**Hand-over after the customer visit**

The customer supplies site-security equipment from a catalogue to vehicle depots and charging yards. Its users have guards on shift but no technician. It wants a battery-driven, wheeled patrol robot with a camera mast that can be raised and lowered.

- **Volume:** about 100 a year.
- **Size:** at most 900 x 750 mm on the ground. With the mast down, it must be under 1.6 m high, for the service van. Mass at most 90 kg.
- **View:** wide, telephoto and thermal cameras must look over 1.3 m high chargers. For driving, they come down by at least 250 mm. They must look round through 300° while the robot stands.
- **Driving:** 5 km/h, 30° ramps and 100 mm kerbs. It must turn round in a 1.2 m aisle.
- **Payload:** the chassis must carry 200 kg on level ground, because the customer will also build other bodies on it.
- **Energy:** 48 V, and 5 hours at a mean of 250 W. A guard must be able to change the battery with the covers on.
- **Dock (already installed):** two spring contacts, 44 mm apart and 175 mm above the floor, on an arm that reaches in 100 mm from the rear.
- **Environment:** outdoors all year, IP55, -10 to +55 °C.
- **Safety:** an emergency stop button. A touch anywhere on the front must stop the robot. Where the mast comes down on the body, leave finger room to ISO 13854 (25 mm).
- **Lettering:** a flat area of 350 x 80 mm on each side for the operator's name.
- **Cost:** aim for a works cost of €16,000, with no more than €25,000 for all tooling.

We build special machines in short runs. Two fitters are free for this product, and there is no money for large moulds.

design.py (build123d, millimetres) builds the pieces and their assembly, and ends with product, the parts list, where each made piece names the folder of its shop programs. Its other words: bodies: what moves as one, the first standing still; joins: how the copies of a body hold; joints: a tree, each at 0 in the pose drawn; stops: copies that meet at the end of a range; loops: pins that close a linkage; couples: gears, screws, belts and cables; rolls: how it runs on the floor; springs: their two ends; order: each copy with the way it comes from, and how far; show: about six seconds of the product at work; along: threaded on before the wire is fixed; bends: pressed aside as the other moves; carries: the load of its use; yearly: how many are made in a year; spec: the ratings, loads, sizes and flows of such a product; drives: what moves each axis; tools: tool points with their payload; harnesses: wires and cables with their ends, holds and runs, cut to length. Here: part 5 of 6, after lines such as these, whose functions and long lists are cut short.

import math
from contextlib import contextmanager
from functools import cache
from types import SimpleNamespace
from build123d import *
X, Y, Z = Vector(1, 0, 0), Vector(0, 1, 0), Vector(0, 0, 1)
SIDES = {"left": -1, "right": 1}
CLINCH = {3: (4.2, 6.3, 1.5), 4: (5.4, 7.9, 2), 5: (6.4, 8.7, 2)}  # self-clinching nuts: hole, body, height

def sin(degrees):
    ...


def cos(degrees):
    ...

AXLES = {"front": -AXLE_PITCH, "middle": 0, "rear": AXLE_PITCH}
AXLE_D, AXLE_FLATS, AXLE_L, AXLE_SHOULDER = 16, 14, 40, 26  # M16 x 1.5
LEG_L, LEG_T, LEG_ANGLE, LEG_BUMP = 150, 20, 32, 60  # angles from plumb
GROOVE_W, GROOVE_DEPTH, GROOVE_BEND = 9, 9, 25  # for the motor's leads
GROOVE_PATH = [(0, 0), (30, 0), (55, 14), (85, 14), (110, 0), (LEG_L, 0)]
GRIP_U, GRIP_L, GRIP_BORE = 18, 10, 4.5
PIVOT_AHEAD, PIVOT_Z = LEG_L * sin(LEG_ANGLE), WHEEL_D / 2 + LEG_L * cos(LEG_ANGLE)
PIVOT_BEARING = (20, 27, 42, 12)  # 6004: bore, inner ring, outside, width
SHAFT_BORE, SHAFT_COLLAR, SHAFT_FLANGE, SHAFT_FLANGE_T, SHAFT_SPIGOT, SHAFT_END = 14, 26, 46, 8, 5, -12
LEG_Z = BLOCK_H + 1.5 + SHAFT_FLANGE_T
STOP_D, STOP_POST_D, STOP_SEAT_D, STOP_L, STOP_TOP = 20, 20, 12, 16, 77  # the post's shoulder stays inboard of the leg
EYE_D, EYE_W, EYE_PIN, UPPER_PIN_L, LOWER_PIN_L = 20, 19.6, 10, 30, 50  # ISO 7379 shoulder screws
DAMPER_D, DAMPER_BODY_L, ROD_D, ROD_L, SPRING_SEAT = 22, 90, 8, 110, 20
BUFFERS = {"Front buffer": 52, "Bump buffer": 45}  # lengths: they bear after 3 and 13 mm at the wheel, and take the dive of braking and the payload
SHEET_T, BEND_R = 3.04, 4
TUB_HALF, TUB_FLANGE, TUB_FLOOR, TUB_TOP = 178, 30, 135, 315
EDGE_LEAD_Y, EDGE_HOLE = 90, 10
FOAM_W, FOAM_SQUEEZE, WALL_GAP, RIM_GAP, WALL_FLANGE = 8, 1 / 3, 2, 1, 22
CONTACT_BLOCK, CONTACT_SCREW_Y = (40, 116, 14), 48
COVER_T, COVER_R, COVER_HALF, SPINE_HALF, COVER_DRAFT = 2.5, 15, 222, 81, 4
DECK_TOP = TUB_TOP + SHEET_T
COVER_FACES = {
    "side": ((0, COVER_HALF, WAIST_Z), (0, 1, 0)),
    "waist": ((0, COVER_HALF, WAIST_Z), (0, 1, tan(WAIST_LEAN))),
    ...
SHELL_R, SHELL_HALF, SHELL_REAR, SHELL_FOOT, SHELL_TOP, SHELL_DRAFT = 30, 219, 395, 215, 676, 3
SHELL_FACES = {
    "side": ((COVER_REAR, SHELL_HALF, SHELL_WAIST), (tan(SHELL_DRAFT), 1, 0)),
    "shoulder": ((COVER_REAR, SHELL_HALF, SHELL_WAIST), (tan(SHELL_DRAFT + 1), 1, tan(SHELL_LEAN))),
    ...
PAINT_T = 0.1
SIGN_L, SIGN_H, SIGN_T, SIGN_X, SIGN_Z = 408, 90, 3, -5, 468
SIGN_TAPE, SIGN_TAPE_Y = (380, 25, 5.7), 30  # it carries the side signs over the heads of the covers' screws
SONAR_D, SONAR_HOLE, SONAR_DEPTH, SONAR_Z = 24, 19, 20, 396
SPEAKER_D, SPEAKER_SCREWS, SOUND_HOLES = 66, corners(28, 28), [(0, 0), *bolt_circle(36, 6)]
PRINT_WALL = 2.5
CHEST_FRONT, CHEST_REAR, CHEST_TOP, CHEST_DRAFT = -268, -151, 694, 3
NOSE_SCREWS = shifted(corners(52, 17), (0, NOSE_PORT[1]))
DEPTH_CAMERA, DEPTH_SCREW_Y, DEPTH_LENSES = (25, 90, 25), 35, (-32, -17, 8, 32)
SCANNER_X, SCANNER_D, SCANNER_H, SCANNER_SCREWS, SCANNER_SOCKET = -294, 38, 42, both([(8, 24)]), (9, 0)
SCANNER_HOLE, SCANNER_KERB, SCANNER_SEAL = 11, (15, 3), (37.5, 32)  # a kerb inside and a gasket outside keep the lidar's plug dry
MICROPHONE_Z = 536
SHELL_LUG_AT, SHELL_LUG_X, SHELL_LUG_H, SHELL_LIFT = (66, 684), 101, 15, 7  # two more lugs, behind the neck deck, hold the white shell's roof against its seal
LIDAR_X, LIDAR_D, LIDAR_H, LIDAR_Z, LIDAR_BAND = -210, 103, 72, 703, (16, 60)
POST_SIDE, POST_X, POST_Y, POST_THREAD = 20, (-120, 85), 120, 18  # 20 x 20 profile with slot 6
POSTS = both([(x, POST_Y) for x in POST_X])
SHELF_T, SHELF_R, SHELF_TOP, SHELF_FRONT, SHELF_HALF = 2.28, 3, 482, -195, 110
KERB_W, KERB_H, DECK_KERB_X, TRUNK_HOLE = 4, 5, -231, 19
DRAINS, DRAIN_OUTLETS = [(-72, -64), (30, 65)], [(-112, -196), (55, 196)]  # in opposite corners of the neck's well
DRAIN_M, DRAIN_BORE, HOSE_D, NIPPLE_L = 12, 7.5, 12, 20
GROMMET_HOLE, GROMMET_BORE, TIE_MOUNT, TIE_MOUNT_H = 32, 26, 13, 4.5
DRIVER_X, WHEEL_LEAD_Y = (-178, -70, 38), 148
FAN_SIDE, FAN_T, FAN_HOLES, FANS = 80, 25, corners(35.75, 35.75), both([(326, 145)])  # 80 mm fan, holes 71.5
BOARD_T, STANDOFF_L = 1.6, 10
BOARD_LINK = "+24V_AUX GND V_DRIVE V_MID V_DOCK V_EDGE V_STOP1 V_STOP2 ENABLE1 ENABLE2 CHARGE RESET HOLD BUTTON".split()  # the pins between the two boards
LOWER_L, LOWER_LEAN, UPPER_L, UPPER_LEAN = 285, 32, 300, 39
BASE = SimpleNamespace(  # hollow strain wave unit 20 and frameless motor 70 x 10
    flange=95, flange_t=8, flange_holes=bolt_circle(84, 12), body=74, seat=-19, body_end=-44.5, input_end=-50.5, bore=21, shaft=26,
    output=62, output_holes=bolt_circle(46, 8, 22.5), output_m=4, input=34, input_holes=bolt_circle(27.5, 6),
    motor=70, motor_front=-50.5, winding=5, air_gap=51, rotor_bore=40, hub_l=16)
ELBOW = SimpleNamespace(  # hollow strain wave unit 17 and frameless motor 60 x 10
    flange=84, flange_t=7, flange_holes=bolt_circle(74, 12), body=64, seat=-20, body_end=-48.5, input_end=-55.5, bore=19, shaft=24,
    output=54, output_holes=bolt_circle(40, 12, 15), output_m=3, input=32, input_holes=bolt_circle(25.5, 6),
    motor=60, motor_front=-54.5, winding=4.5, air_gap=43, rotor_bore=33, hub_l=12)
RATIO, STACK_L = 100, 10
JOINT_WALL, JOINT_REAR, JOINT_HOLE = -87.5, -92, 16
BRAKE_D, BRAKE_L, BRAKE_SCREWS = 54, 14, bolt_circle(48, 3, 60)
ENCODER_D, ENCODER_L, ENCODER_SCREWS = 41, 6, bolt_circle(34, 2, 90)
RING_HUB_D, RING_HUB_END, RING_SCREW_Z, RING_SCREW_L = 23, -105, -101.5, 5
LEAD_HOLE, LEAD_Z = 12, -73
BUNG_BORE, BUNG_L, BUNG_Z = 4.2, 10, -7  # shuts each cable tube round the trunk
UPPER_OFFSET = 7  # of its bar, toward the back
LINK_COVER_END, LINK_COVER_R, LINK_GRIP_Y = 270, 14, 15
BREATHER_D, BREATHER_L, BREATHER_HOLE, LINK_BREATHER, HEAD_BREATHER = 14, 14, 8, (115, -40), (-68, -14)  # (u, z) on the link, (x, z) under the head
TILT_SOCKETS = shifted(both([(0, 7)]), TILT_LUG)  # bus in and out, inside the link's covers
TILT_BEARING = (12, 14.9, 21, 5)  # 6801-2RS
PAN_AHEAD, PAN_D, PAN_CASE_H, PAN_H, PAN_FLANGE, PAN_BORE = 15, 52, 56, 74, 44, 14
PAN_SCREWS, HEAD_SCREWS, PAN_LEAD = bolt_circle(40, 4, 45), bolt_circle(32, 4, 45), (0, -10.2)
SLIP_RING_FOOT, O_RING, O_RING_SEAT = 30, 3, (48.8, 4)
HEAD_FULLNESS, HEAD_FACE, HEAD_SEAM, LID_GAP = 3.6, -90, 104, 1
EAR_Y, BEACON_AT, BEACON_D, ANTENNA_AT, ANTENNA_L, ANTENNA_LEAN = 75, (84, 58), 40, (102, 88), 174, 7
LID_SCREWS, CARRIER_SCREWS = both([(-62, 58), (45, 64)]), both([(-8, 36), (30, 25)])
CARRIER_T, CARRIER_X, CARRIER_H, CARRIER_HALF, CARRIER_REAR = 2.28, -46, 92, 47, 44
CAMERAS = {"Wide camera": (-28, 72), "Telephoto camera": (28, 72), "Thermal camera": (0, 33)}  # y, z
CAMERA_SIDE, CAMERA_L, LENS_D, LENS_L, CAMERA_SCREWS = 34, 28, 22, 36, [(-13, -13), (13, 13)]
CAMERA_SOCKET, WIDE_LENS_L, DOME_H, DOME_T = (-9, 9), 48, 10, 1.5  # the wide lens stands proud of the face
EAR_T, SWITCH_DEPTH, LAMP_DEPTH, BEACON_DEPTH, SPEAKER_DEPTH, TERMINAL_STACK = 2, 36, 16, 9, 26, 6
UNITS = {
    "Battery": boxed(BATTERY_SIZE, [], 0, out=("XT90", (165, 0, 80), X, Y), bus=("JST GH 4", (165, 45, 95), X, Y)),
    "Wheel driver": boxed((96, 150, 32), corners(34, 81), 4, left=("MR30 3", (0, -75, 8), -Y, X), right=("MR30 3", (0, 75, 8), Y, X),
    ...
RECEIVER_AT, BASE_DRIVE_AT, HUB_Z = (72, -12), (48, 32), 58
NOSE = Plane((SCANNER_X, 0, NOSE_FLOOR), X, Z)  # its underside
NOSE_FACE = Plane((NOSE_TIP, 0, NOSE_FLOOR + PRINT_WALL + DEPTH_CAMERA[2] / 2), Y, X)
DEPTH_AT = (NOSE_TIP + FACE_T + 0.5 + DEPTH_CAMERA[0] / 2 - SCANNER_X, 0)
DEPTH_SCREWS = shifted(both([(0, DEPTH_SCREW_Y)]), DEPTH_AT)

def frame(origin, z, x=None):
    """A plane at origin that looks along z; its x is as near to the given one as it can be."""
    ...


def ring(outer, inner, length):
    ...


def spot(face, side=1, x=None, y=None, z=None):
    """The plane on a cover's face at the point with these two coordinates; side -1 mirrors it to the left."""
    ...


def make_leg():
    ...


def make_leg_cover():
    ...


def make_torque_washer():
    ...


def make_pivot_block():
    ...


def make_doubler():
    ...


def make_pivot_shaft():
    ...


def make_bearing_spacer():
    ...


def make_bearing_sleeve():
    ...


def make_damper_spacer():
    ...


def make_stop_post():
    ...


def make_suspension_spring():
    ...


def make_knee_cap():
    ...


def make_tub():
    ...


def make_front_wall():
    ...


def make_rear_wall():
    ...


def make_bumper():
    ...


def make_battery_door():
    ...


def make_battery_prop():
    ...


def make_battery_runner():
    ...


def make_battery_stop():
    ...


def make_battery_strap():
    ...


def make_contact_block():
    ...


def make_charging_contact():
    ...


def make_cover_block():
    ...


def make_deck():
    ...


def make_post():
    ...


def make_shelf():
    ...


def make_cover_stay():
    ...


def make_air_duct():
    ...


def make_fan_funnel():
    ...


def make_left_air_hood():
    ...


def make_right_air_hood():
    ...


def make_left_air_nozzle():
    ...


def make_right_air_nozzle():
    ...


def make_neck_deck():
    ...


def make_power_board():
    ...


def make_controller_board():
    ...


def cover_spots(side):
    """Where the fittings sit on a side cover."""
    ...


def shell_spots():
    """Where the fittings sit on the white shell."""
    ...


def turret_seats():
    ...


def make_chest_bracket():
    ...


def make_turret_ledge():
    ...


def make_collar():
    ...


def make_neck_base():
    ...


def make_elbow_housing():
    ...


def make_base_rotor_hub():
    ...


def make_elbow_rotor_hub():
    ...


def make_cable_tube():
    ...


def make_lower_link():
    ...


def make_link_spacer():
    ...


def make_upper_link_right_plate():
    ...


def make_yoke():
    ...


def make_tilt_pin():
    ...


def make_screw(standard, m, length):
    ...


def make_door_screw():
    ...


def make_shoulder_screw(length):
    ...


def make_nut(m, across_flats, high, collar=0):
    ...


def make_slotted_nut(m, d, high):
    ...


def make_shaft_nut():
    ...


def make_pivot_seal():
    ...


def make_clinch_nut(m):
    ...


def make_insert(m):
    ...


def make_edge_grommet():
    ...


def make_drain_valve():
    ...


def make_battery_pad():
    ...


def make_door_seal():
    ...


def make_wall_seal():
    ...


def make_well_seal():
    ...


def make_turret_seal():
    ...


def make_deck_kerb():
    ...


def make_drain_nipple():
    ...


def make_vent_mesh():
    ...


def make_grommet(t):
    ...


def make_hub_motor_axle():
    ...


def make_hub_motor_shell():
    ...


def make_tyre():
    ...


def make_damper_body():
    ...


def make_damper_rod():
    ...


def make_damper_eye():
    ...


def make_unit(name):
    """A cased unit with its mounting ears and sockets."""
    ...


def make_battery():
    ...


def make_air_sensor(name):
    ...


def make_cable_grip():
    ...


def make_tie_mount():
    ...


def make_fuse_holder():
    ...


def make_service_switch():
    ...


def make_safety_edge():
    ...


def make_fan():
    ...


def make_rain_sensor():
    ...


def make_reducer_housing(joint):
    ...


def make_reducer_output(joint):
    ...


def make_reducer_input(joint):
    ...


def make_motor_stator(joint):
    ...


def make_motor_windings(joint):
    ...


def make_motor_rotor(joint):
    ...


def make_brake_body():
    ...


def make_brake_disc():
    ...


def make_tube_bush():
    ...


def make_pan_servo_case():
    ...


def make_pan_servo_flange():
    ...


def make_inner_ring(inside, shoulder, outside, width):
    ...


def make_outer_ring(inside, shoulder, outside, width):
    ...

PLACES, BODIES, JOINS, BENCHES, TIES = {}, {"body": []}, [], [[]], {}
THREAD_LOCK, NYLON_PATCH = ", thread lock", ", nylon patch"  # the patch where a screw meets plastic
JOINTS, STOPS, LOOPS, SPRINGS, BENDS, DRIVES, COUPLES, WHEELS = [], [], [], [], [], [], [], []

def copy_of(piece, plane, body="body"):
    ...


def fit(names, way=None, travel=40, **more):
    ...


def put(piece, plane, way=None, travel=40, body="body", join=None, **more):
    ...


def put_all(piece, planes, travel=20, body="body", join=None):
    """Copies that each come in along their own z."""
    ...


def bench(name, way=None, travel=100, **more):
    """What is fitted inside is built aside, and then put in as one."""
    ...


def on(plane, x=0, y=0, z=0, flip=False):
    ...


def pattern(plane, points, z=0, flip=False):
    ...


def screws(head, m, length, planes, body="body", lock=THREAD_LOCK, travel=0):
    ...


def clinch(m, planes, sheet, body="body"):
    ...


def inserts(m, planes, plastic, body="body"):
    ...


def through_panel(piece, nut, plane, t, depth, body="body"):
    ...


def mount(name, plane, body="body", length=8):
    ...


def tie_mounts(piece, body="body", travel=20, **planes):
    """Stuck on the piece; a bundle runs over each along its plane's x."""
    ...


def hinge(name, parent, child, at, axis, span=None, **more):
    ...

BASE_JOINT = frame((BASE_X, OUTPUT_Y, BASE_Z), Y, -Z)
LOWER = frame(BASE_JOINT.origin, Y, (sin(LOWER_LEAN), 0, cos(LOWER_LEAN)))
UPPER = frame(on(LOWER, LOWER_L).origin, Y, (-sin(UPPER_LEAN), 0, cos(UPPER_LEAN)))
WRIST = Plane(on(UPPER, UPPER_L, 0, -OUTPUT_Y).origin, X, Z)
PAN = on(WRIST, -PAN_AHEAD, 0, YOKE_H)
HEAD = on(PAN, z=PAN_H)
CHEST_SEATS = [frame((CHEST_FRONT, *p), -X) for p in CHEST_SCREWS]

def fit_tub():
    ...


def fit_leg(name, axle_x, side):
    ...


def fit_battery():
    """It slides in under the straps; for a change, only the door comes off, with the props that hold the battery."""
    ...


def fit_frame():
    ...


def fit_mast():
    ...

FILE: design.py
def fit_head():
    ahead = Plane(HEAD.origin, Y, X)
    with bench("head", Z, 40):
        shell = put("Head shell", HEAD, body="head")
        inserts(3, pattern(HEAD, CARRIER_SCREWS) + pattern(HEAD, LID_SCREWS, HEAD_SEAM), shell, "head")
        for window, at in zip(("Glass dome", "Glass window", "Germanium window"), CAMERAS.values()):
            put(window, on(ahead, *at, HEAD_FACE), -X, 10, "head", (shell, "glue"))
        for side in (-1, 1):
            for piece, (x, z) in (("Antenna", ANTENNA_AT), ("Beacon", BEACON_AT)):
                ear = frame(HEAD.origin + Vector(x, side * EAR_Y, z), side * Y, (-sin(ANTENNA_LEAN), 0, cos(ANTENNA_LEAN)))
                through_panel(piece, piece + " nut", ear, PRINT_WALL, BEACON_DEPTH, "head")
        put_all("Breather", [on(HEAD, HEAD_BREATHER[0], 0, HEAD_BREATHER[1], True)], body="head", join=(shell, "glue"))
        put_all("Head O-ring", [on(HEAD, z=O_RING / 2 - O_RING_SEAT[1])], 120, "head")
        with bench("cameras", path=[[8, 0, 2.5], [0, 0, 120]]):
            carrier = put("Camera carrier", HEAD, body="head")
            hub = frame(HEAD.origin + Vector(CARRIER_REAR + CARRIER_T, 0, HUB_Z), X, Z)
            clinch(3, pattern(hub, UNITS["Camera hub"].feet, -CARRIER_T, True), carrier, "head")
            for camera, at in CAMERAS.items():
                put(camera, on(ahead, *at, CARRIER_X + CARRIER_T), X, WIDE_LENS_L + 4, "head")
                screws("Button", 3, 8, pattern(on(ahead, *at), CAMERA_SCREWS, CARRIER_X, True), "head")
            mount("Camera hub", hub, "head")
        screws("Button", 3, 6, pattern(HEAD, CARRIER_SCREWS, CARRIER_T), "head", travel=HEAD_SEAM + 10, lock=NYLON_PATCH)
    screws("Button", 3, 8, pattern(HEAD, HEAD_SCREWS, CARRIER_T), "head")
    put_all("Head seal", [HEAD], body="head", join=(shell, "glue"))
    put("Head lid", HEAD, Z, 40, "head")
    screws("Button", 3, 8, pattern(HEAD, LID_SCREWS, HEAD_SEAM + 4), "head", lock=NYLON_PATCH)


def fit_covers():
    with bench("chest", -X, 130):
        chest = put("Chest", Plane.XY)
        seats = [frame((CHEST_FRONT, *p), X) for p in NOSE_SCREWS]
        with bench("nose", -X):
            nose = put("Nose", Plane.XY)
            inserts(3, seats, nose)
            put("Nose window", NOSE_FACE, -X, 10, join=(nose, "glue"))
            put("Nose seal", Plane.XY, X, 10, join=(nose, "glue"))
            put("Lidar seal", on(NOSE, z=RIM_GAP, flip=True), -Z, 10, join=(nose, "glue"))
            put("Depth camera", on(NOSE, *DEPTH_AT, PRINT_WALL), path=[[0, 0, SCANNER_KERB[1] + 1], [70, 0, 0]])
            screws("Button", 3, 6, pattern(NOSE, DEPTH_SCREWS, 0, True), lock=NYLON_PATCH)
            put("Obstacle lidar", NOSE, -Z, 20)
            screws("Button", 3, 12, pattern(NOSE, SCANNER_SCREWS, -4, True), lock=NYLON_PATCH)
            fit([copy_of("Lock nut M3", plane) for plane in pattern(NOSE, SCANNER_SCREWS, PRINT_WALL)], path=[[0, 0, 10], [40, 0, 0]])
        screws("Button", 3, 6, [on(plane, z=COVER_T) for plane in seats], travel=120, lock=NYLON_PATCH)
        put("Microphone", frame((CHEST_FRONT + COVER_T, 0, MICROPHONE_Z), X), X, 120, join=(chest, "glue"))
    screws("Button", 4, 10, CHEST_SEATS + turret_seats(), lock=NYLON_PATCH)
    for name, side in SIDES.items():
        at = cover_spots(side)
        with bench(name + " cover", side * Y, 160):
            cover = put(name.title() + " cover", Plane.XY)
            put(name.title() + " cover seal", Plane.XY, -side * Y, 20, join=(cover, "glue"))
            put(name.title() + " seam flange", Plane.XY, -side * Y, 20, join=(cover, "glue"))
            put_all("Ultrasonic sensor", at.sonars, 25, join=(cover, "press"))
            through_panel("Lamp", "Panel nut", at.lamp, COVER_T, LAMP_DEPTH)
            put_all("Light strip", [at.strip], join=(cover, "glue"))
            put_all("Front sign", [at.sign], join=(cover, "glue"))
            inside = [on(spot(COVER_FACES["side"], side, x=x, z=z), z=-COVER_T, flip=True) for x, z in ((150, 495), (20, 495), (50, SONAR_Z))]
            tie_mounts(cover, **{f"{name}{k}": plane for k, plane in enumerate(inside)})
            for plane in at.aerial:
                through_panel("Aerial", "Antenna nut", plane, COVER_T, BEACON_DEPTH)
        screws("Button", 4, 10, [*at.screws, *at.roof, at.foot], lock=NYLON_PATCH)
        screws("Button", 5, 16, at.stays, lock=NYLON_PATCH)
        tapes = put_all("Sign tape", pattern(spot(COVER_FACES["side"], side, x=SIGN_X, z=SIGN_Z), [(0, -SIGN_TAPE_Y), (0, SIGN_TAPE_Y)]), join=(cover, "glue"))
        back = COVER_HALF + SIGN_TAPE[2]
        put("Side sign", on(Plane.XZ, SIGN_X, SIGN_Z, back if side < 0 else -back - SIGN_T), side * Y, join=(tapes[0], "glue"))
    at = shell_spots()
    with bench("rear shell", path=[[2, 0, SHELL_LIFT], [270, 0, 0]]):  # its seal is lifted over the collar's lugs
        shell = put("Rear shell", Plane.XY)
        put("Shell seal", Plane.XY, -X, 100, join=(shell, "glue"))
        put_all("Ultrasonic sensor", at.sonars, 25, join=(shell, "press"))
        for piece, plane in zip(("Power button", "Emergency stop button", "Call button"), at.buttons):
            through_panel(piece, "Panel nut", plane, COVER_T, SWITCH_DEPTH)
        put_all("Strobe", at.strobes, join=(shell, "glue"))
        tie_mounts(shell, sonars=frame((SHELL_REAR - COVER_T, 140, 465), -X, Z), panel=on(spot(SHELL_FACES["panel"], y=0, z=612), z=-COVER_T, flip=True))
        for pod in at.pods:
            put_all("Speaker pod", [on(pod, z=PAINT_T)])
            put_all("Speaker", [on(pod, z=-COVER_T, flip=True)])
            put_all("Tapping screw", pattern(pod, SPEAKER_SCREWS, -COVER_T - EAR_T, True))
    screws("Button", 4, 10, at.screws + at.roof, lock=NYLON_PATCH)


LEGS = [(f"{axle} {hand}", x, side) for axle, x in AXLES.items() for hand, side in SIDES.items()]
fit_tub()
for each in LEGS:
    fit_leg(*each)
fit_battery()
fit_frame()
fit_mast()
fit_head()
fit_covers()

LEAN_RANGE, HEAD_NOD, HEAD_TURN = (10, 65), 45, 170  # each link from the vertical; the head about level and ahead
BEND = LOWER_LEAN + UPPER_LEAN
hinge("neck base", "body", "lower link", LOWER.origin, Y, [lean - LOWER_LEAN for lean in LEAN_RANGE])
hinge("elbow", "lower link", "upper link", UPPER.origin, -Y, [2 * lean - BEND for lean in LEAN_RANGE])
hinge("head tilt", "upper link", "yoke", WRIST.origin, Y, (LEAN_RANGE[0] - UPPER_LEAN - HEAD_NOD, LEAN_RANGE[1] - UPPER_LEAN + HEAD_NOD))
hinge("head pan", "yoke", "head", on(PAN, z=PAN_CASE_H).origin, Z, (-HEAD_TURN, HEAD_TURN))
for label, axis, parent, plane, ratio, ratings in (("Base", "neck base", "body", LOWER, -RATIO, (40, 82, 20)), ("Elbow", "elbow", "upper link", UPPER, -RATIO, (24, 54, 40))):
    hinge(label.lower() + " rotor", parent, label.lower() + " rotor", on(plane, z=BASE.body_end).origin, Y)
    COUPLES.append({"follows": label.lower() + " rotor", "drive": axis, "ratio": ratio, "between": [label + " reducer input-1", label + " reducer output-1"], "unit": True})
    DRIVES.append({"joint": axis, "by": [label + " motor stator-1", label + " motor rotor-1"], **dict(zip(("rated", "peak", "speed"), ratings)), "brake": True})
DRIVES.append({"joint": "head tilt", "by": ["Tilt servo case-1", "Tilt servo shaft-1"], "rated": 6, "peak": 12, "speed": 60})  # its worm holds the head without power
DRIVES.append({"joint": "head pan", "by": ["Pan servo case-1", "Pan servo flange-1"], "rated": 2, "peak": 4, "speed": 60})


# ---- Wiring ----
# Rails
#   +BAT    48 V, 29 A    battery, 30 A fuse, service switch, power board J1; the dock reaches it by J13, relay K3 and an ideal diode
#   +DRIVE  48 V, 24 A    +BAT through the DC relays K1 and K2; each wheel driver is set to draw 8 A at most, so the peak torque is for low speeds
#                         it also feeds the mast's drives with up to 2 A more, as +NECK on J5; the stop button drops both relays and all brakes close; so does the safety edge when it is pressed, or its lead is cut or shorted
#                         they stay out until the controller's RESET, which bridges neither; to back the robot off what it has met, a person holds the power button
#   +24V    24 V, 8 A     converter on J6, started by the power button and kept on by the controller's HOLD:
#                         computer J7, router and lidar J8, fans J9, controller and lamps J10, camera hub J5
#   +5V     5 V, 0.5 A    controller U2: ultrasonic, inertial, air, rain and satellite sensors, all on RS-485
# Drives and their cables
#   hub motors with Hall encoders and brakes    three dual wheel drivers (J2 to J4, CAN 1)    one lead each, through leg and pivot shaft
#   base and elbow motors, brakes, encoders     a servo drive each (J5, CAN 2)                 motor lead, encoder lead
#   tilt and pan servos                         built in (J5, CAN 2)                           neck trunk, pan servo lead

HARNESSES = []
SENSOR_BUS = [("+5V", "AWG30 red", 0.1), ("GND", "AWG30 black", 0.1), ("RS485_A", "AWG30 white"), ("RS485_B", "AWG30 blue")]
CAN_1 = [("GND", "AWG30 black"), ("CAN1_H", "AWG30 yellow"), ("CAN1_L", "AWG30 green")]
USB = [("VBUS", "AWG28 red", 0.4), ("D-", "AWG28 white"), ("D+", "AWG28 green"), ("GND", "AWG28 black", 0.4)]
HALLS = [("HALL_" + net, "AWG28 PTFE " + colour) for net, colour in zip(("5V", "0V", "A", "B", "C"), ("red", "black", "yellow", "green", "blue"))]
PHASES, WHEEL_PHASES = ([(net, f"AWG{gauge} PTFE {colour}", 4) for net, colour in zip("UVW", ("yellow", "green", "blue"))] for gauge in (20, 16))  # a wheel's peak is 12 A
BRAKE_PAIR = [("BRAKE+", "AWG28 PTFE brown", 0.2), ("BRAKE-", "AWG28 PTFE white", 0.2)]
SSI = [(net, "AWG30 PTFE " + colour) for net, colour in zip(("ENC_5V", "ENC_0V", "CLK+", "CLK-", "DATA+", "DATA-"), ("red", "black", "green", "yellow", "grey", "white"))]


def plane_of(copy):
    piece, number = copy.rsplit("-", 1)
    return PLACES[piece][int(number) - 1]


def led(plane, *points):
    return [list(plane.from_local_coords(p)) for p in points]


def heading(plane, direction):
    return list(plane.from_local_coords(direction) - plane.origin)


def lead(copy, at, out, by="lead", row=None, **more):
    """A harness's end on a bought part, in that part's coordinates."""
    plane = plane_of(copy)
    return {"on": copy, "by": by, "at": led(plane, at)[0], "out": heading(plane, out), **({"row": heading(plane, row)} if row else {}), **more}


def port(copy, name, **more):
    plug, mouth, out, row = UNITS[copy.rsplit("-", 1)[0]].ports[name]
    return lead(copy, mouth, out, plug, row, **more)


def power(ref, **more):
    return {"board": "Power board-1", "ref": ref, "out": [0, 0, 1], **more}


def control(ref, **more):
    return {"board": "Controller board-1", "ref": ref, "out": [0, 0, 1], **more}


def tie(name, d, **more):
    plane = plane_of(TIES[name])
    return {"tie": TIES[name], "at": led(plane, (0, 0, TIE_MOUNT_H + d / 2))[0], "along": list(plane.x_dir), **more}


def fork(at, along):
    return {"at": list(at), "along": list(along)}


def pair(net, size, amps, back="GND"):
    return [(net, size + " red", amps), (back, size + " black", amps)]


def strung(nets, **pins):
    """A wire of each net from each end to the next; an end gives its first pin, or all of them."""
    rows = [[f"{end}.{pin}" for pin in (range(first, first + len(nets)) if isinstance(first, int) else first)] for end, first in pins.items()]
    return [[net, a, b, *size] for here, there in zip(rows, rows[1:]) for (net, *size), a, b in zip(nets, here, there)]


def screened(net, poles, **pins):
    """A screened twisted pair from each end to the next; an end gives the first of its two pins."""
    ends = list(pins.items())
    return [{"kind": "2x0.08 screened twisted pair robot cable", "d": 1.8, "from": a, "to": b,
             "cores": [[net + pole, str(here + k), str(there + k), colour] for k, (pole, colour) in enumerate(zip(poles, ("white", "blue")))]}
            for (a, here), (b, there) in zip(ends, ends[1:])]


def harness(name, after, ends, runs, wires=(), holds=None, cable=None, cover=None, pairs=()):
    cables = [{"kind": cable[0], "d": cable[1], "from": "a", "to": "b"}] if cable else pairs
    HARNESSES.append({"name": name, "after": after, "ends": ends, "holds": holds or {}, "runs": [{"via": run, "cover": cover} if cover else run for run in runs],
                      "wires": list(wires), "cables": list(cables)})


def wire_tub():
    heavy, later = pair("+BAT", "6 mm2 silicone", 29), {"after": "Power board-1"}
    fuse, switch = ([lead(copy, (x, 0, -SWITCH_DEPTH), -Z, "screw") for x in (5, -5)] for copy in ("Fuse holder-1", "Service switch-1"))
    harness("Battery lead", "Battery-1",  # both of the battery's plugs lie right behind the door
            {"battery": port("Battery-1", "out"), "fuse": fuse[0], "switch": switch[0], "board": power("J1", **later)},
            [["battery", 120, [262, -8, 245], [266, -35, 278], "t", 70, [258, -105, 280], "f1"], ["f1", 135, [205, -128, 250], [205, -140, 208], "fuse"],
             ["f1", 45, "f2"], ["switch", 185, [205, -132, 164], [182, -128, 210], [196, -138, 265], "f2"], ["f2", 165, [200, -140, 355], [200, -114, 394], [203, -90, 375], "board"]],
            strung(heavy[:1], battery=2, fuse=1) + strung(heavy[:1], switch=1, board=2) + strung(heavy[1:], battery=1, board=1),
            {"t": tie("battery", 11), "f1": fork((232, -120, 276), (-1, -0.4, -0.2)), "f2": fork((200, -140, 298), Z)})
    harness("Battery bus", "Battery-1", {"battery": port("Battery-1", "bus", keyed="length"), "board": control("J11", after="Controller board-1")},
            [["battery", 112, [248, 48, 244], [270, 85, 278], "t", 385, [262, 138, 284], [220, 140, 290], [206, 138, 330], [196, 124, 490], [190, 80, 528], "board"]],
            strung(SENSOR_BUS[1:], battery=2, board=2), {"t": tie("battery bus", 2)}, cover="twisted")
    harness("Fuse link", "Battery-1", {"fuse": fuse[1], "switch": switch[1]}, [["fuse", 95, [214, -156, 200], [214, -156, 164], "switch"]], strung(heavy[:1], fuse=1, switch=1))
    stud = (0, 0, -CONTACT_BLOCK[2] - 5.2)
    harness("Dock lead", "Battery-1",  # its slack lets the door be set aside
            {"plus": lead("Charging contact-1", stud, X, "ring M6", -Z), "minus": lead("Charging contact-2", stud, X, "ring M6", -Z), "board": power("J13", **later)},
            [["plus", 70, [276, 32, 215], "f"], ["minus", 115, [274, -8, 210], "f"], ["f", 190, [250, 85, 180], [215, 122, 165], [255, 138, 165], "t"],
             ["t", 310, [255, 142, 245], [204, 144, 285], [200, 144, 345], [150, 105, 385], [126, 88, 368], "board"]],
            [["+DOCK", "plus.1", "board.2", "AWG14 silicone red", 10], ["GND", "minus.1", "board.1", "AWG14 silicone black", 10]],
            {"f": fork((266, 65, 208), (-0.3, 1, -0.6)), "t": tie("dock", 7.3)})
    harness("Safety edge lead", "Fuse holder-1", {"edge": lead("Safety edge-1", (0, EDGE_LEAD_Y, 0), -Z), "board": power("J12", **later)},
            [["edge", 150, [-315, 95, 208], [-292, 140, 154], "t0", 155, "t1", 135, "t2", 125, "t3", 310, [178, 142, 160], [194, 136, 240], [196, 134, 335], [212, 108, 358], "board"]],
            strung(pair("EDGE", "AWG26", 0.01), edge=1, board=1), {f"t{k}": tie(f"edge{k}", 2) for k in range(4)})

def wire_wheel(k, name, axle_x, side):
    """Both plugs pass the pivot shaft's bore, so a wheel comes off with its lead."""
    arm, pivot, x, hand = plane_of(f"Leg-{k + 1}"), axle_x - PIVOT_AHEAD, DRIVER_X[k // 2], name.split()[1]
    deep, driver = LEG_T - GROOVE_DEPTH / 2, f"Wheel driver-{k // 2 + 1}"
    in_tub = [[pivot + math.copysign(8, x - pivot), side * 144, PIVOT_Z + 12], [x, side * 150, 280], [x, side * 152, 312], [x, side * 138, 326]]
    harness(name.title() + " wheel lead", f"Hub motor axle-{k + 1}",
            {"motor": lead(f"Hub motor axle-{k + 1}", (-AXLE_D / 2, 0, -GROOVE_DEPTH / 2), -X),
             **{end: port(driver, socket_name, after=driver, keyed="length") for end, socket_name in (("phases", hand), ("halls", hand + "_hall"))}},
            [["motor", 128, *led(arm, *[(u, v, deep) for u, v in GROOVE_PATH[-2:1:-1]]), "grip", (362, 288, 347)[k // 2],
              *led(arm, (1, 0, 4), (0, 0, SHAFT_END - LEG_Z)), *in_tub, "t", 32, "phases"], ["t", 48, "halls"]],
            strung(WHEEL_PHASES, motor=1, phases=1) + strung(HALLS + BRAKE_PAIR, motor=4, halls=1),
            {"grip": {"by": f"Cable grip-{k + 1}", **fork(led(arm, (GRIP_U, 0, deep))[0], arm.x_dir)}, "t": tie(name, 5, after=driver)})


def wire_deck():
    drivers = [f"Wheel driver-{k}" for k in (1, 2, 3)]
    harness("Drive supply", "Fan-2",
            {**{f"j{k}": power(f"J{4 - k}", keyed="label") for k in range(3)}, **{f"d{k}": port(driver, "power", keyed="length") for k, driver in enumerate(drivers)}},
            [["j0", 65, [108, -18, 372], "f"], ["j1", 70, [108, -30, 374], "f"], ["j2", 75, [108, -44, 376], "f"], ["f", 75, [45, -36, 388], "d2"], ["f", 80, [35, -12, 362], "t"],
             ["t", 125, [-25, -15, 368], [-55, -34, 392], "d1"], ["t", 115, "t1", 125, [-160, -36, 392], "d0"]],
            [wire for k in range(3) for wire in strung(pair(f"+WHEELS{3 - k}", "AWG16 silicone", 8), **{f"j{k}": (2, 1), f"d{k}": (2, 1)})],
            {"f": fork((78, -22, 384), X), "t": tie("drives2", 7.5), "t1": tie("drives1", 6)})
    harness("Converter lead", "Fan-2", {"board": power("J6"), "converter": port("Converter-1", "power")}, [["board", 170, [210, -20, 378], [285, -2, 392], "converter"]],
            strung([*[(net, "AWG18 red", 4) for net in ("+24V", "+24V", "+CONVERTER", "+CONVERTER")], ("ON", "AWG24 white"), *[("GND", "AWG18 black", 4)] * 3], board=1, converter=1))
    fan = (-FAN_SIDE / 2, 0, 18)
    harness("Fan lead", "Fan-2", {"board": power("J9"), "left": lead("Fan-1", fan, -X), "right": lead("Fan-2", fan, -X)},
            [["board", length, [254, side * 22 - 12, 358], hand + "_tie", 85, [268, side * 130, 333], hand] for (hand, side), length in zip(SIDES.items(), (105, 130))],
            [wire for hand in SIDES for wire in strung(pair("+24V_AUX", "AWG26", 0.2), **{"board": 1, hand: 1})], {hand + "_tie": tie("fan " + hand, 2) for hand in SIDES})


def wire_shelf():
    last = "Inertial unit-2"
    harness("Wheel bus", last, {"board": control("J3"), **{f"d{k}": port(f"Wheel driver-{k}", "can", keyed="length") for k in (1, 2, 3)}},
            [["board", 260, [130, 24, 526], [110, 48, 500], [108, 48, 440], [48, 45, 385], "d3"], ["d3", 140, [20, 45, 376], [-52, 45, 376], "d2"], ["d2", 140, [-88, 45, 376], [-160, 45, 376], "d1"]],
            strung([(net, size.replace("30", "28")) for net, size in CAN_1], board=1, d3=1) + strung(CAN_1, d3=1, d2=1, d1=1), cover="twisted")
    harness("Computer bus", last, {"board": control("J2"), "computer": port("Computer-1", "can")}, [["board", 90, [128, -16, 530], "computer"]], strung(CAN_1, board=1, computer=1), cover="twisted")
    harness("Computer supply", last, {"board": power("J7", keyed="label"), "computer": port("Computer-1", "power")},
            [["board", 240, [156, -20, 400], [114, -68, 460], [113, -70, 510], "computer"]], strung(pair("+24V_PC", "AWG18 silicone", 5), board=(2, 1), computer=(2, 1)))
    harness("Router supply", last, {"board": power("J8"), "router": port("Router-1", "power")},
            [["board", 265, [238, 14, 410], [254, 2, 480], [258, 2, 530], [278, 0, 550], "router"]], strung(pair("+24V_NET", "AWG22", 1), board=1, router=1))
    harness("Board link", last, {"power": power("J10"), "control": control("J1")}, [["power", 300, [160, 11, 400], [240, -4, 450], [247, -4, 505], [232, -5, 530], "control"]],
            strung(pair("+24V_AUX", "AWG22", 1) + [(net, "AWG26 white") for net in BOARD_LINK[2:]], power=1, control=1), cover="ties")
    harness("Computer patch lead", last, {"a": port("Computer-1", "lan"), "b": port("Router-1", "computer", keyed="label")},
            [["a", 265, [180, 62, 532], [280, 54, 574], "b"]], cable=("Cat6 slim patch cable", 3.8))
    harness("Inertial bus", last, {"board": control("J5"), "left": port("Inertial unit-1", "bus", keyed="length"), "right": port(last, "bus", keyed="length")},
            [["board", 135, [132, -62, 522], [100, -97, 498], "t0", 140, "t1", 130, [-110, -97, 497], [-148, -76, 524], "left"],
             ["left", 90, [-160, -48, 518], "t2", 90, [-160, 48, 518], "right"]],
            strung(SENSOR_BUS, board=1, left=1, right=1), {f"t{k}": tie(f"inertial{k}", 2) for k in range(3)}, cover="twisted")
    harness("Air sensor bus", last, {"board": control("J10"), "gas": port("Gas sensor-1", "bus"), "climate": port("Climate sensor-1", "bus")},
            [["board", 155, [232, 15, 522], [249, 6, 495], "f"],
             *[["f", 145, [255, side * 52, 345], hand, 145, [260, side * 116, 345], [300, side * 88, 378], end] for (hand, side), end in zip(SIDES.items(), ("climate", "gas"))]],
            strung(SENSOR_BUS, board=1, gas=1) + strung(SENSOR_BUS, board=1, climate=1), {"f": fork((258, 0, 415), Z), **{hand: tie("air " + hand, 2) for hand in SIDES}}, cover="twisted")


def wire_joint(k, label, joint, to_drive, to_encoder, lengths):
    plane, drive = plane_of(label + " motor stator-1"), f"Servo drive-{k}"
    later = {"after": "@neck"} if joint is BASE else {}
    for name, copy, at, length, way in (("motor", label + " motor windings-1", (joint.motor / 2 - 4.5, 0, LEAD_Z + 2), lengths[0], to_drive[0]),
                                        ("brake", f"Brake body-{k}", (BRAKE_D / 2, 0, LEAD_Z - 3), lengths[1], to_drive[1])):
        harness(f"{label} {name} lead", f"Encoder reader-{k}", {name: lead(copy, at, X), "drive": port(drive, name, fitted_in_place=True, **later)},
                [[name, length, *led(plane, (62, 0, at[2])), *way, "drive"]], strung(PHASES + HALLS if name == "motor" else BRAKE_PAIR, **{name: 1, "drive": 1}))
    harness(label + " encoder lead", f"Encoder reader-{k}",
            {"encoder": lead(f"Encoder reader-{k}", (16, -7, JOINT_REAR - ENCODER_L), -Z), "drive": port(drive, "encoder", **later)},
            [["encoder", lengths[2], *led(plane, (24, -7, -108)), *to_encoder, "drive"]], strung(SSI, encoder=1, drive=1))


def wire_neck():
    wire_joint(1, "Base", BASE, ([[-22, -12, 628], [15, 28, 612]], [[-16, -22, 622], [34, 30, 604]]), [[-36, -52, 665], [-20, -35, 632], [20, 14, 626]], (170, 210, 190))
    wire_joint(2, "Elbow", ELBOW, (led(UPPER, (100, 11, -66)), led(UPPER, (116, 17, -66))), led(UPPER, (52, -6, -104), (66, -6, -88), (100, -5, -62)), (112, 132, 145))
    mast, turn, v = {"after": "@mast"}, RING_HUB_END - 11.5, UPPER_OFFSET
    drives, head, can = pair("+NECK", "AWG22 PTFE", 2), pair("+24V_HEAD", "AWG28 PTFE", 0.6), ("_H", "_L")

    def inline(way, mate):
        return {"by": "PicoBlade 6", "body": "upper link", "at": led(UPPER, (208, v, -48))[0], "out": list(way * UPPER.x_dir), "row": list(Y), "mates": mate}

    harness("Neck trunk", "Encoder reader-2",
            {"power": power("J5", **mast), "control": control("J4", **mast), "router": port("Router-1", "head", **mast), "base": port("Servo drive-1", "bus", after="@neck"),
             "elbow": port("Servo drive-2", "bus"), "tilt": lead("Tilt servo case-1", TILT_SOCKETS[0], Z, "Micro-Fit 2x2", Y, keyed="length"), "head": inline(-1, "Slip ring lead.trunk")},
            [{"via": ["power", 240, [114, 38, 420], [114, 40, 500], "f0"], "cover": "ties"}, ["control", 80, [136, 24, 530], "f0"], ["f0", 95, [114, 2, 606], "f1"],
             {"via": ["router", 290, [295, -45, 560], [150, -22, 612], "f1"], "cover": "ties"}, ["base", 105, [76, 28, 614], [98, 0, 616], "f1"], ["f1", 90, [42, -48, 654], "t0"],
             ["t0", 218, *led(BASE_JOINT, (52, 0, turn + 2), (16, 0, turn - 1), (0, 0, RING_HUB_END), (0, 0, -50)), "b1", 84, *led(LOWER, (16, 0, 16)), "t1"], ["t1", 143, "t2"],
             ["t2", 84, *led(LOWER, (LOWER_L - 16, 0, 16)), "b2", 230, *led(UPPER, (0, 0, -50), (0, 0, RING_HUB_END), (18, 2, turn - 1), (45, 2, turn), (66, 3, -93)), "t3"],
             ["t3", 27, "f2"], ["f2", 60, *led(UPPER, (146, v, -72)), "elbow"], ["f2", 85, "t4", 75, *led(UPPER, (232, v - 2, -70), (248, 0, -66)), "tilt"], ["f2", 98, "head"]],
            strung(drives, power=(1, 3), base=1, elbow=1, tilt=1) + strung(head, power=(2, 4), head=1),
            {"f0": fork((126, 14, 566), Z), "f1": fork((80, -24, 624), (1, 0.5, -0.5)), "f2": fork(led(UPPER, (126, v, -84))[0], UPPER.x_dir), "t0": tie("trunk", 4.4, after="@neck"),
             **{f"b{k}": {"by": f"Tube bung-{k}", **fork(on(plane_of(f"Tube bung-{k}"), z=BUNG_L / 2).origin, Y)} for k in (1, 2)},
             **{f"t{k}": tie(name, 4.4) for k, name in enumerate(("low", "high", "elbow", "wrist"), 1)}},
            pairs=screened("CAN2", can, control=1, base=3, elbow=3, tilt=3) + screened("ETH_A", "+-", router=1, head=3) + screened("ETH_B", "+-", router=3, head=5))

    def across(hand, number, length):
        """The holds at the two sides of the tilt axis, and the run between them."""
        grip, y = f"Wrist grip-{number}", SIDES[hand] * (LINK_GRIP_Y - 8)
        return {"grip": {"by": grip, **fork(plane_of(grip).origin, UPPER.x_dir)}, "t": tie("yoke " + hand, 4)}, {"via": ["grip", length, *led(WRIST, (-6, y, 0)), "t"], "cover": "braid"}

    holds, run = across("left", 1, 81)
    harness("Pan servo lead", "@link front cover", {"pan": lead("Pan servo case-1", PAN_LEAD, -Z), "tilt": lead("Tilt servo case-1", TILT_SOCKETS[1], Z, "Micro-Fit 2x2", Y, keyed="length")},
            [["tilt", 29, "grip"], run, ["t", 29, "pan"]], strung(pair("+NECK", "AWG22 PTFE", 0.3), tilt=1, pan=1), holds, pairs=screened("CAN2", can, tilt=3, pan=3))
    holds, run = across("right", 2, 75)
    harness("Slip ring lead", "@link front cover", {"ring": lead("Slip ring shaft-1", (0, 0, SLIP_RING_FOOT), -Z), "trunk": inline(1, "Neck trunk.head")},
            [["trunk", 60, "grip"], run, ["t", 67, *led(PAN, (0, 1, 0)), "ring"]], strung(head, trunk=1, ring=1), holds,
            pairs=screened("ETH_A", "+-", trunk=3, ring=3) + screened("ETH_B", "+-", trunk=5, ring=5))
    harness("Head lead", "@head", {"ring": lead("Slip ring capsule-1", (0, 0, PAN_H), Z), "hub": port("Camera hub-1", "trunk")}, [["ring", 75, *led(HEAD, (6, 0, 36)), "hub"]],
            strung(head, ring=1, hub=1), pairs=screened("ETH_A", "+-", ring=3, hub=3) + screened("ETH_B", "+-", ring=5, hub=5))
    harness("Lidar lead", "Lidar base-1", {"a": lead("Lidar base-1", (0, 0, 0), -Z), "b": port("Router-1", "lidar", keyed="label", **mast)},
            [["a", 110, [LIDAR_X, 0, 675], [-185, 0, 656], "t0", 255, [-70, 40, 655], [10, 85, 658], "t1", 310, [200, 60, 635], [298, 30, 592], "b"]],
            holds={f"t{k}": tie(f"lidar{k}", 3.8) for k in range(2)}, cable=("Cat6 slim patch cable", 3.8))
    for k, ((hand, side), outlet, post) in enumerate(zip(SIDES.items(), DRAIN_OUTLETS, (1, 4)), 1):  # rain-water hoses among the cables
        x, y = POSTS[post - 1]
        harness(hand.title() + " drain hose", "@mast", {"a": lead(f"Drain nipple-{k}", (0, 0, NIPPLE_L), Z, "fitting"), "b": {"by": "open", "at": [*outlet, TUB_TOP - 8], "out": list(Z)}},
                [["a", 135, "t0", 106, "t1", 164, [*outlet, DECK_TOP + 6], "b"]],
                holds={f"t{n}": {"tie": f"Post-{post}", **fork((x - side * (POST_SIDE + HOSE_D) / 2, y, z), -Z)} for n, z in enumerate((540, 435))}, cable=("black PU hose 12x9", HOSE_D))
    harness("Mast sensor bus", "Satellite receiver-1",
            {"board": control("J6", keyed="label", **mast), "receiver": port("Satellite receiver-1", "bus"), "rain": lead("Rain sensor-1", (0, 0, -6), -Z, "JST GH 4", Y, keyed="length")},
            [["board", 175, [158, -24, 550], [122, -8, 630], "f"], ["f", 50, [116, -10, 678], "receiver"], ["f", 105, [118, -20, 680], [92, -52, 685], "rain"]],
            strung(SENSOR_BUS, board=1, receiver=1) + strung(SENSOR_BUS, board=1, rain=1), {"f": fork((120, -6, 655), Z)})


def wire_head():
    for camera, length, way in (("Wide", 65, [(8, -34, 86), (30, -24, 77)]), ("Telephoto", 60, [(8, 20, 86), (30, 22, 77)]), ("Thermal", 75, [(4, -11, 48), (20, -10, 74)])):
        harness(camera + " camera lead", "Camera hub-1",
                {"camera": lead(camera + " camera-1", (*CAMERA_SOCKET, CAMERA_L), Z, "JST GH 6", X), "hub": port("Camera hub-1", camera.lower(), keyed="length")},
                [["camera", length, *led(HEAD, *way), "hub"]], strung(USB, camera=1, hub=1), cover="twisted")
    for k, (hand, side) in enumerate(SIDES.items(), 1):
        harness(hand.title() + " antenna lead", "@cameras", {"a": lead(f"Antenna-{k}", (0, 0, -BEACON_DEPTH), -Z), "b": port("Camera hub-1", hand + "_antenna", exit=[0, side, 0], keyed="length")},
                [["a", 70, *led(HEAD, (86, side * 42, 83)), "b"]], cable=("coax 1.13", 1.13))
        harness(hand.title() + " beacon lead", "@cameras", {"beacon": lead(f"Beacon-{k}", (0, 0, -BEACON_DEPTH), -Z), "hub": port("Camera hub-1", hand + "_beacon", keyed="length")},
                [["beacon", 70, *led(HEAD, (86, side * 28, 58)), "hub"]], strung(pair("BEACON", "AWG28", 0.05), beacon=1, hub=1))


def wire_chest():
    harness("Depth camera lead", "Microphone-1", {"a": lead("Depth camera-1", (DEPTH_CAMERA[0] / 2, 16, DEPTH_CAMERA[2] / 2 + 5), X, "USB-C", Y), "b": port("Computer-1", "depth", after="@chest")},
            [["a", 195, [-236, 14, 446], [-222, 3, 482], [-205, 0, 528], "b"]], cable=("USB cable", 3.5))
    for name, end, length, way in (("scan", lead("Obstacle lidar-1", SCANNER_SOCKET, Z, "JST GH 4", Y), 220, [[-274, 4, 448], [-262, 6, 450], [-230, -5, 462], [-218, -6, 500], [-170, -24, 535]]),
                                   ("microphone", lead("Microphone-1", (0, 0, 8), Z, "JST GH 4", X), 140, [[-195, 16, 550]])):
        harness(name.title() + " lead", "Microphone-1", {"sensor": end, "computer": port("Computer-1", name, after="@chest", keyed="label")},
                [["sensor", length, *way, "computer"]], strung(USB, sensor=1, computer=1), cover="twisted")


def sonar_ends(first):
    return {f"s{k}": lead(f"Ultrasonic sensor-{first + k}", (0, 0, -SONAR_DEPTH), -Z, "JST PH 4", X, keyed="length") for k in range(4)}


def wire_covers():
    for k, (hand, side) in enumerate(SIDES.items()):
        def way(*points):
            return [[x, side * y, z] for x, y, z in points]

        harness(hand.title() + " cover loom", TIES[hand + "2"],
                {"board": control(f"J{7 + k}", after=f"@{hand} cover", keyed="length"), **sonar_ends(4 * k + 1), "lamp": lead(f"Lamp-{k + 1}", (0, 0, -LAMP_DEPTH), -Z),
                 "strip": lead(f"Light strip-{k + 1}", (0, 0), -Z, "JST GH 2", X)},
                [["board", 215, *way((176, 85, 530), (192, 180, 502)), "t0"], ["t0", 170, *way((118, 200, 470), (150, 172, 410)), "s3"], ["s3", 150, *way((150, 178, 392), (90, 210, 396)), "t2"],
                 ["t2", 150, *way((0, 208, 396), (-52, 178, 396)), "s2"], ["s2", 175, *way((-90, 176, 396), (-190, 170, 396)), "s1"], ["s1", 100, *way((-202, 156, 392), (-204, 120, 394)), "s0"],
                 ["t0", 135, "t1"], ["t1", 150, *way((-14, 195, 520), (-18, 172, 578)), "strip"], ["t1", 275, *way((-100, 195, 515), (-195, 156, 555)), "lamp"]],
                strung(SENSOR_BUS, board=1, s3=1, s2=1, s1=1, s0=1) + strung(pair("+24V_LAMPS", "AWG26", 0.2, "LAMP"), board=5, lamp=1) + strung(pair("+24V_LAMPS", "AWG26", 0.2, "STRIP"), board=7, strip=1),
                {f"t{n}": tie(f"{hand}{n}", d) for n, d in enumerate((3, 2.6, 2))}, cover="ties")
    harness("Aerial lead", "Aerial-1", {"a": lead("Aerial-1", (0, 0, -BEACON_DEPTH), -Z), "b": port("Router-1", "aerial", after="@right cover")},
            [["a", 195, [-175, 160, 580], [-130, 205, 518], "t0", 230, "t1", 255, [220, 190, 510], [228, 110, 505], [240, 60, 501], "b"]],
            holds={f"t{k}": {"by": "tape", "on": "Right cover-1", **fork((x, COVER_HALF - COVER_T - 1, 510), X)} for k, x in enumerate((-80, 140))}, cable=("coax RG178", 1.8))

    last, back = "Speaker-2", (0, 0, -SWITCH_DEPTH)
    harness("Shell loom", last,
            {"board": control("J9"), **sonar_ends(9), "power": lead("Power button-1", back, -Z), "call": lead("Call button-1", back, -Z),
             **{hand: lead(f"Strobe-{k}", (0, 0), -Z, "JST GH 2", X) for k, hand in enumerate(SIDES, 1)}},
            [["board", 200, [205, 45, 565], [215, 95, 606], "f0"], ["right", 95, [220, 150, 598], "f0"], ["f0", 60, "f1"], ["f1", 165, [376, 138, 540], "t1"],
             ["t1", 100, [372, 146, 432], [352, 150, 406], "s3"], ["s3", 130, [350, 130, 394], [350, 70, 394], "s2"], ["s2", 130, [350, 30, 394], [350, -30, 394], "s1"],
             ["s1", 130, [350, -70, 394], [350, -130, 394], "s0"], ["f1", 115, [345, 95, 596], [318, 76, 580], "call"], ["f1", 145, [360, 70, 610], "t0"],
             ["t0", 145, [345, -55, 604], [318, -68, 578], "power"], ["t0", 280, [340, -95, 608], [222, -148, 594], "left"]],
            strung(SENSOR_BUS, board=1, s3=1, s2=1, s1=1, s0=1)
            + [wire for hand in SIDES for wire in strung(pair("+24V_STROBE", "AWG28", 0.1, "STROBE"), **{"board": 5, hand: 1})]
            + [wire for end, net, pin in (("power", "BUTTON", 7), ("call", "CALL", 8)) for wire in strung(pair(net, "AWG28", 0.01), **{"board": (pin, 9), end: 1})],
            {"f0": fork((265, 120, 598), X), "f1": fork((320, 120, 596), X), "t0": tie("panel", 2.8), "t1": tie("sonars", 2.4)})
    stop = [(net, "AWG22 " + colour, 0.2) for net, colour in (("CHAIN", "red"), ("STOP1", "orange"), ("CHAIN", "red"), ("STOP2", "violet"))]  # no other plug fits its socket
    harness("Stop lead", last, {"button": lead("Emergency stop button-1", back, -Z), "board": power("J11")},
            [["button", 445, [300, 6, 575], [262, 45, 590], [250, 75, 540], [245, 130, 505], [236, 125, 410], "board"]], strung(stop, button=1, board=1), cover="yellow sleeve")
    harness("Speaker lead", last, {"computer": port("Computer-1", "audio"), **{hand: lead(f"Speaker-{k}", (0, 0, SPEAKER_DEPTH), Z) for k, hand in enumerate(SIDES, 1)}},
            [["computer", 185, [130, -8, 560], [170, -10, 610], "f"], *[["f", 350, [265, side * 50, 605], [270, side * 80, 540], [272, side * 128, 505], [278, side * 146, 425], hand] for hand, side in SIDES.items()]],
            [wire for k, hand in enumerate(SIDES) for wire in strung(pair(hand.upper() + "+", "AWG24", 1, hand.upper() + "-"), **{"computer": 1 + 2 * k, hand: 1})],
            {"f": fork((225, 0, 620), X)})


for wiring in (wire_tub, wire_deck, wire_shelf, wire_neck, wire_head, wire_chest, wire_covers):
    wiring()
for number, each in enumerate(LEGS):
    wire_wheel(number, *each)


def neck_pose(lean, nod=0, turn=0):
    """Both links at this lean from the vertical, and the head nodded from level."""
    return {"neck base": lean - LOWER_LEAN, "elbow": 2 * lean - BEND, "head tilt": lean - UPPER_LEAN + nod, "head pan": turn}


def copies(piece, shape):
    return [plane.location * shape for plane in PLACES[piece]]


if __name__ == "__main__":
    assembly = Compound(children=[
        *copies("Tub", make_tub()),  # Tub
        *copies("Front wall", make_front_wall()),  # Front wall
        *copies("Rear wall", make_rear_wall()),  # Rear wall
        *copies("Clinch nut M5", make_clinch_nut(5)),  # Clinch nut M5
        *copies("Clinch nut M4", make_clinch_nut(4)),  # Clinch nut M4
        *copies("Bumper", make_bumper()),  # Bumper
        *copies("Button screw M6x20", make_screw("ISO7380", 6, 20)),  # Button screw M6x20
        *copies("Lock nut M6", make_nut(6, 10, 5.2, 1.8)),  # Lock nut M6
        *copies("Edge grommet", make_edge_grommet()),  # Edge grommet
        *copies("Safety edge", make_safety_edge()),  # Safety edge
        *copies("Contact block", make_contact_block()),  # Contact block
        *copies("Charging contact", make_charging_contact()),  # Charging contact
        *copies("Nut M6", make_nut(6, 10, 5.2)),  # Nut M6
        *copies("Button screw M5x25, nylon patch", make_screw("ISO7380", 5, 25)),  # Button screw M5x25, nylon patch
        *copies("Service switch", make_service_switch()),  # Service switch
        *copies("Panel nut", make_slotted_nut(22, 30, 5)),  # Panel nut
        *copies("Tie mount", make_tie_mount()),  # Tie mount
        *copies("Fuse holder", make_fuse_holder()),  # Fuse holder
        *copies("Button screw M4x8, thread lock", make_screw("ISO7380", 4, 8)),  # Button screw M4x8, thread lock
        *copies("Doubler", make_doubler()),  # Doubler
        *copies("Cap screw M5x12, thread lock", make_screw("ISO4762", 5, 12)),  # Cap screw M5x12, thread lock
        *copies("Pivot block", make_pivot_block()),  # Pivot block
        *copies("Pivot seal", make_pivot_seal()),  # Pivot seal
        *copies("Pivot bearing inner ring", make_inner_ring(*PIVOT_BEARING)),  # Pivot bearing inner ring
        *copies("Pivot bearing outer ring", make_outer_ring(*PIVOT_BEARING)),  # Pivot bearing outer ring
        *copies("Pivot shaft", make_pivot_shaft()),  # Pivot shaft
        *copies("Bearing sleeve", make_bearing_sleeve()),  # Bearing sleeve
        *copies("Bearing spacer", make_bearing_spacer()),  # Bearing spacer
        *copies("Shaft nut", make_shaft_nut()),  # Shaft nut
        *copies("Leg", make_leg()),  # Leg
        *copies("Cap screw M5x20, thread lock", make_screw("ISO4762", 5, 20)),  # Cap screw M5x20, thread lock
        *copies("Hub motor axle", make_hub_motor_axle()),  # Hub motor axle
        *copies("Hub motor shell", make_hub_motor_shell()),  # Hub motor shell
        *copies("Tyre", make_tyre()),  # Tyre
        *copies("Torque washer", make_torque_washer()),  # Torque washer
        *copies("Button screw M5x12, thread lock", make_screw("ISO7380", 5, 12)),  # Button screw M5x12, thread lock
        *copies("Axle nut, thread lock", make_nut(AXLE_D, 24, 14.8)),  # Axle nut, thread lock
        *copies("Cable grip", make_cable_grip()),  # Cable grip
        *copies("Leg cover", make_leg_cover()),  # Leg cover
        *copies("Button screw M3x8, thread lock", make_screw("ISO7380", 3, 8)),  # Button screw M3x8, thread lock
        *copies("Cap screw M8x25, thread lock", make_screw("ISO4762", 8, 25)),  # Cap screw M8x25, thread lock
        *copies("Stop post", make_stop_post()),  # Stop post
        *copies("Droop buffer", ring(STOP_D, STOP_SEAT_D, STOP_L)),  # Droop buffer
        *copies("Washer M8", ring(16, 8.4, 1.6)),  # Washer M8
        *copies("Cap screw M8x90, thread lock", make_screw("ISO4762", 8, 90)),  # Cap screw M8x90, thread lock
        *copies("Damper body", make_damper_body()),  # Damper body
        *copies("Suspension spring", make_suspension_spring()),  # Suspension spring
        *copies("Damper rod", make_damper_rod()),  # Damper rod
        *copies("Damper eye, thread lock", make_damper_eye()),  # Damper eye, thread lock
        *copies("Front buffer", ring(STOP_D, ROD_D - 0.25, BUFFERS["Front buffer"])),  # Front buffer
        *copies("Bump buffer", ring(STOP_D, ROD_D - 0.25, BUFFERS["Bump buffer"])),  # Bump buffer
        *copies("Upper damper screw", make_shoulder_screw(UPPER_PIN_L)),  # Upper damper screw
        *copies("Damper spacer", make_damper_spacer()),  # Damper spacer
        *copies("Lower damper screw", make_shoulder_screw(LOWER_PIN_L)),  # Lower damper screw
        *copies("Lock nut M8", make_nut(8, 13, 6.8, 2.4)),  # Lock nut M8
        *copies("Knee cap", make_knee_cap()),  # Knee cap
        *copies("Insert M4", make_insert(4)),  # Insert M4
        *copies("Battery runner", make_battery_runner()),  # Battery runner
        *copies("Battery door", make_battery_door()),  # Battery door
        *copies("Battery prop", make_battery_prop()),  # Battery prop
        *copies("Door screw, nylon patch", make_door_screw()),  # Door screw, nylon patch
        *copies("Door seal", make_door_seal()),  # Door seal
        *copies("Door spacer", ring(10, 5.3, WALL_GAP)),  # Door spacer
        *copies("Drain valve", make_drain_valve()),  # Drain valve
        *copies("Battery", make_battery()),  # Battery
        *copies("Battery stop", make_battery_stop()),  # Battery stop
        *copies("Button screw M5x8, thread lock", make_screw("ISO7380", 5, 8)),  # Button screw M5x8, thread lock
        *copies("Battery pad", make_battery_pad()),  # Battery pad
        *copies("Battery strap", make_battery_strap()),  # Battery strap
        *copies("Button screw M5x10, thread lock", make_screw("ISO7380", 5, 10)),  # Button screw M5x10, thread lock
        *copies("Deck", make_deck()),  # Deck
        *copies("Clinch nut M3", make_clinch_nut(3)),  # Clinch nut M3
        *copies("Board standoff", ring(CLINCH[3][0], 3, STANDOFF_L)),  # Board standoff
        *copies("Deck grommet", make_grommet(SHEET_T)),  # Deck grommet
        *copies("Wall seal", make_wall_seal()),  # Wall seal
        *copies("Deck kerb", make_deck_kerb()),  # Deck kerb
        *copies("Vent mesh", make_vent_mesh()),  # Vent mesh
        *copies("Post", make_post()),  # Post
        *copies("Cover block", make_cover_block()),  # Cover block
        *copies("Cap screw M6x16, thread lock", make_screw("ISO4762", 6, 16)),  # Cap screw M6x16, thread lock
        *copies("Button screw M4x12, nylon patch", make_screw("ISO7380", 4, 12)),  # Button screw M4x12, nylon patch
        *copies("Chest bracket", make_chest_bracket()),  # Chest bracket
        *copies("Power board", make_power_board()),  # Power board
        *copies("Wheel driver", make_unit("Wheel driver")),  # Wheel driver
        *copies("Converter", make_unit("Converter")),  # Converter
        *copies("Climate sensor", make_air_sensor("Climate sensor")),  # Climate sensor
        *copies("Button screw M3x8, nylon patch", make_screw("ISO7380", 3, 8)),  # Button screw M3x8, nylon patch
        *copies("Gas sensor", make_air_sensor("Gas sensor")),  # Gas sensor
        *copies("Fan", make_fan()),  # Fan
        *copies("Fan funnel", make_fan_funnel()),  # Fan funnel
        *copies("Air duct", make_air_duct()),  # Air duct
        *copies("Left air hood", make_left_air_hood()),  # Left air hood
        *copies("Right air hood", make_right_air_hood()),  # Right air hood
        *copies("Left air nozzle", make_left_air_nozzle()),  # Left air nozzle
        *copies("Right air nozzle", make_right_air_nozzle()),  # Right air nozzle
        *copies("Button screw M4x35, nylon patch", make_screw("ISO7380", 4, 35)),  # Button screw M4x35, nylon patch
        *copies("Shelf", make_shelf()),  # Shelf
        *copies("Shelf grommet", make_grommet(SHELF_T)),  # Shelf grommet
        *copies("Cover stay", make_cover_stay()),  # Cover stay
        *copies("Cap screw M5x35, thread lock", make_screw("ISO4762", 5, 35)),  # Cap screw M5x35, thread lock
        *copies("Controller board", make_controller_board()),  # Controller board
        *copies("Computer", make_unit("Computer")),  # Computer
        *copies("Router", make_unit("Router")),  # Router
        *copies("Inertial unit", make_unit("Inertial unit")),  # Inertial unit
        *copies("Neck deck", make_neck_deck()),  # Neck deck
        *copies("Well seal", make_well_seal()),  # Well seal
        *copies("Trunk grommet", ring(TRUNK_HOLE, 16, 13)),  # Trunk grommet
        *copies("Drain nipple", make_drain_nipple()),  # Drain nipple
        *copies("Satellite receiver", make_unit("Satellite receiver")),  # Satellite receiver
        *copies("Servo drive", make_unit("Servo drive")),  # Servo drive
        *copies("Collar", make_collar()),  # Collar
        *copies("Rain sensor", make_rain_sensor()),  # Rain sensor
        *copies("Turret ledge", make_turret_ledge()),  # Turret ledge
        *copies("Turret seal", make_turret_seal()),  # Turret seal
        *copies("Neck base", make_neck_base()),  # Neck base
        *copies("Tube bush", make_tube_bush()),  # Tube bush
        *copies("Brake body", make_brake_body()),  # Brake body
        *copies("Brake disc", make_brake_disc()),  # Brake disc
        *copies("Button screw M3x10, thread lock", make_screw("ISO7380", 3, 10)),  # Button screw M3x10, thread lock
        *copies("Base motor stator", make_motor_stator(BASE)),  # Base motor stator
        *copies("Base motor windings", make_motor_windings(BASE)),  # Base motor windings
        *copies("Base reducer housing", make_reducer_housing(BASE)),  # Base reducer housing
        *copies("Base reducer output", make_reducer_output(BASE)),  # Base reducer output
        *copies("Base reducer input", make_reducer_input(BASE)),  # Base reducer input
        *copies("Base rotor hub", make_base_rotor_hub()),  # Base rotor hub
        *copies("Base motor rotor", make_motor_rotor(BASE)),  # Base motor rotor
        *copies("Cap screw M3x20, thread lock", make_screw("ISO4762", 3, 20)),  # Cap screw M3x20, thread lock
        *copies("Cap screw M3x16, thread lock", make_screw("ISO4762", 3, 16)),  # Cap screw M3x16, thread lock
        *copies("Lower link", make_lower_link()),  # Lower link
        *copies("Cable tube", make_cable_tube()),  # Cable tube
        *copies("Cap screw M4x12, thread lock", make_screw("ISO4762", 4, 12)),  # Cap screw M4x12, thread lock
        *copies("Elbow housing", make_elbow_housing()),  # Elbow housing
        *copies("Elbow motor stator", make_motor_stator(ELBOW)),  # Elbow motor stator
        *copies("Elbow motor windings", make_motor_windings(ELBOW)),  # Elbow motor windings
        *copies("Elbow reducer housing", make_reducer_housing(ELBOW)),  # Elbow reducer housing
        *copies("Elbow reducer output", make_reducer_output(ELBOW)),  # Elbow reducer output
        *copies("Elbow reducer input", make_reducer_input(ELBOW)),  # Elbow reducer input
        *copies("Elbow rotor hub", make_elbow_rotor_hub()),  # Elbow rotor hub
        *copies("Elbow motor rotor", make_motor_rotor(ELBOW)),  # Elbow motor rotor
        *copies("Upper link right plate", make_upper_link_right_plate()),  # Upper link right plate
        *copies("Button screw M3x6, thread lock", make_screw("ISO7380", 3, 6)),  # Button screw M3x6, thread lock
        *copies("Link spacer", make_link_spacer()),  # Link spacer
        *copies("Button screw M4x12, thread lock", make_screw("ISO7380", 4, 12)),  # Button screw M4x12, thread lock
        *copies("Tilt pin", make_tilt_pin()),  # Tilt pin
        *copies("Yoke", make_yoke()),  # Yoke
        *copies("Tilt bearing inner ring", make_inner_ring(*TILT_BEARING)),  # Tilt bearing inner ring
        *copies("Tilt bearing outer ring", make_outer_ring(*TILT_BEARING)),  # Tilt bearing outer ring
        *copies("Pan servo case", make_pan_servo_case()),  # Pan servo case
        *copies("Pan servo flange", make_pan_servo_flange()),  # Pan servo flange
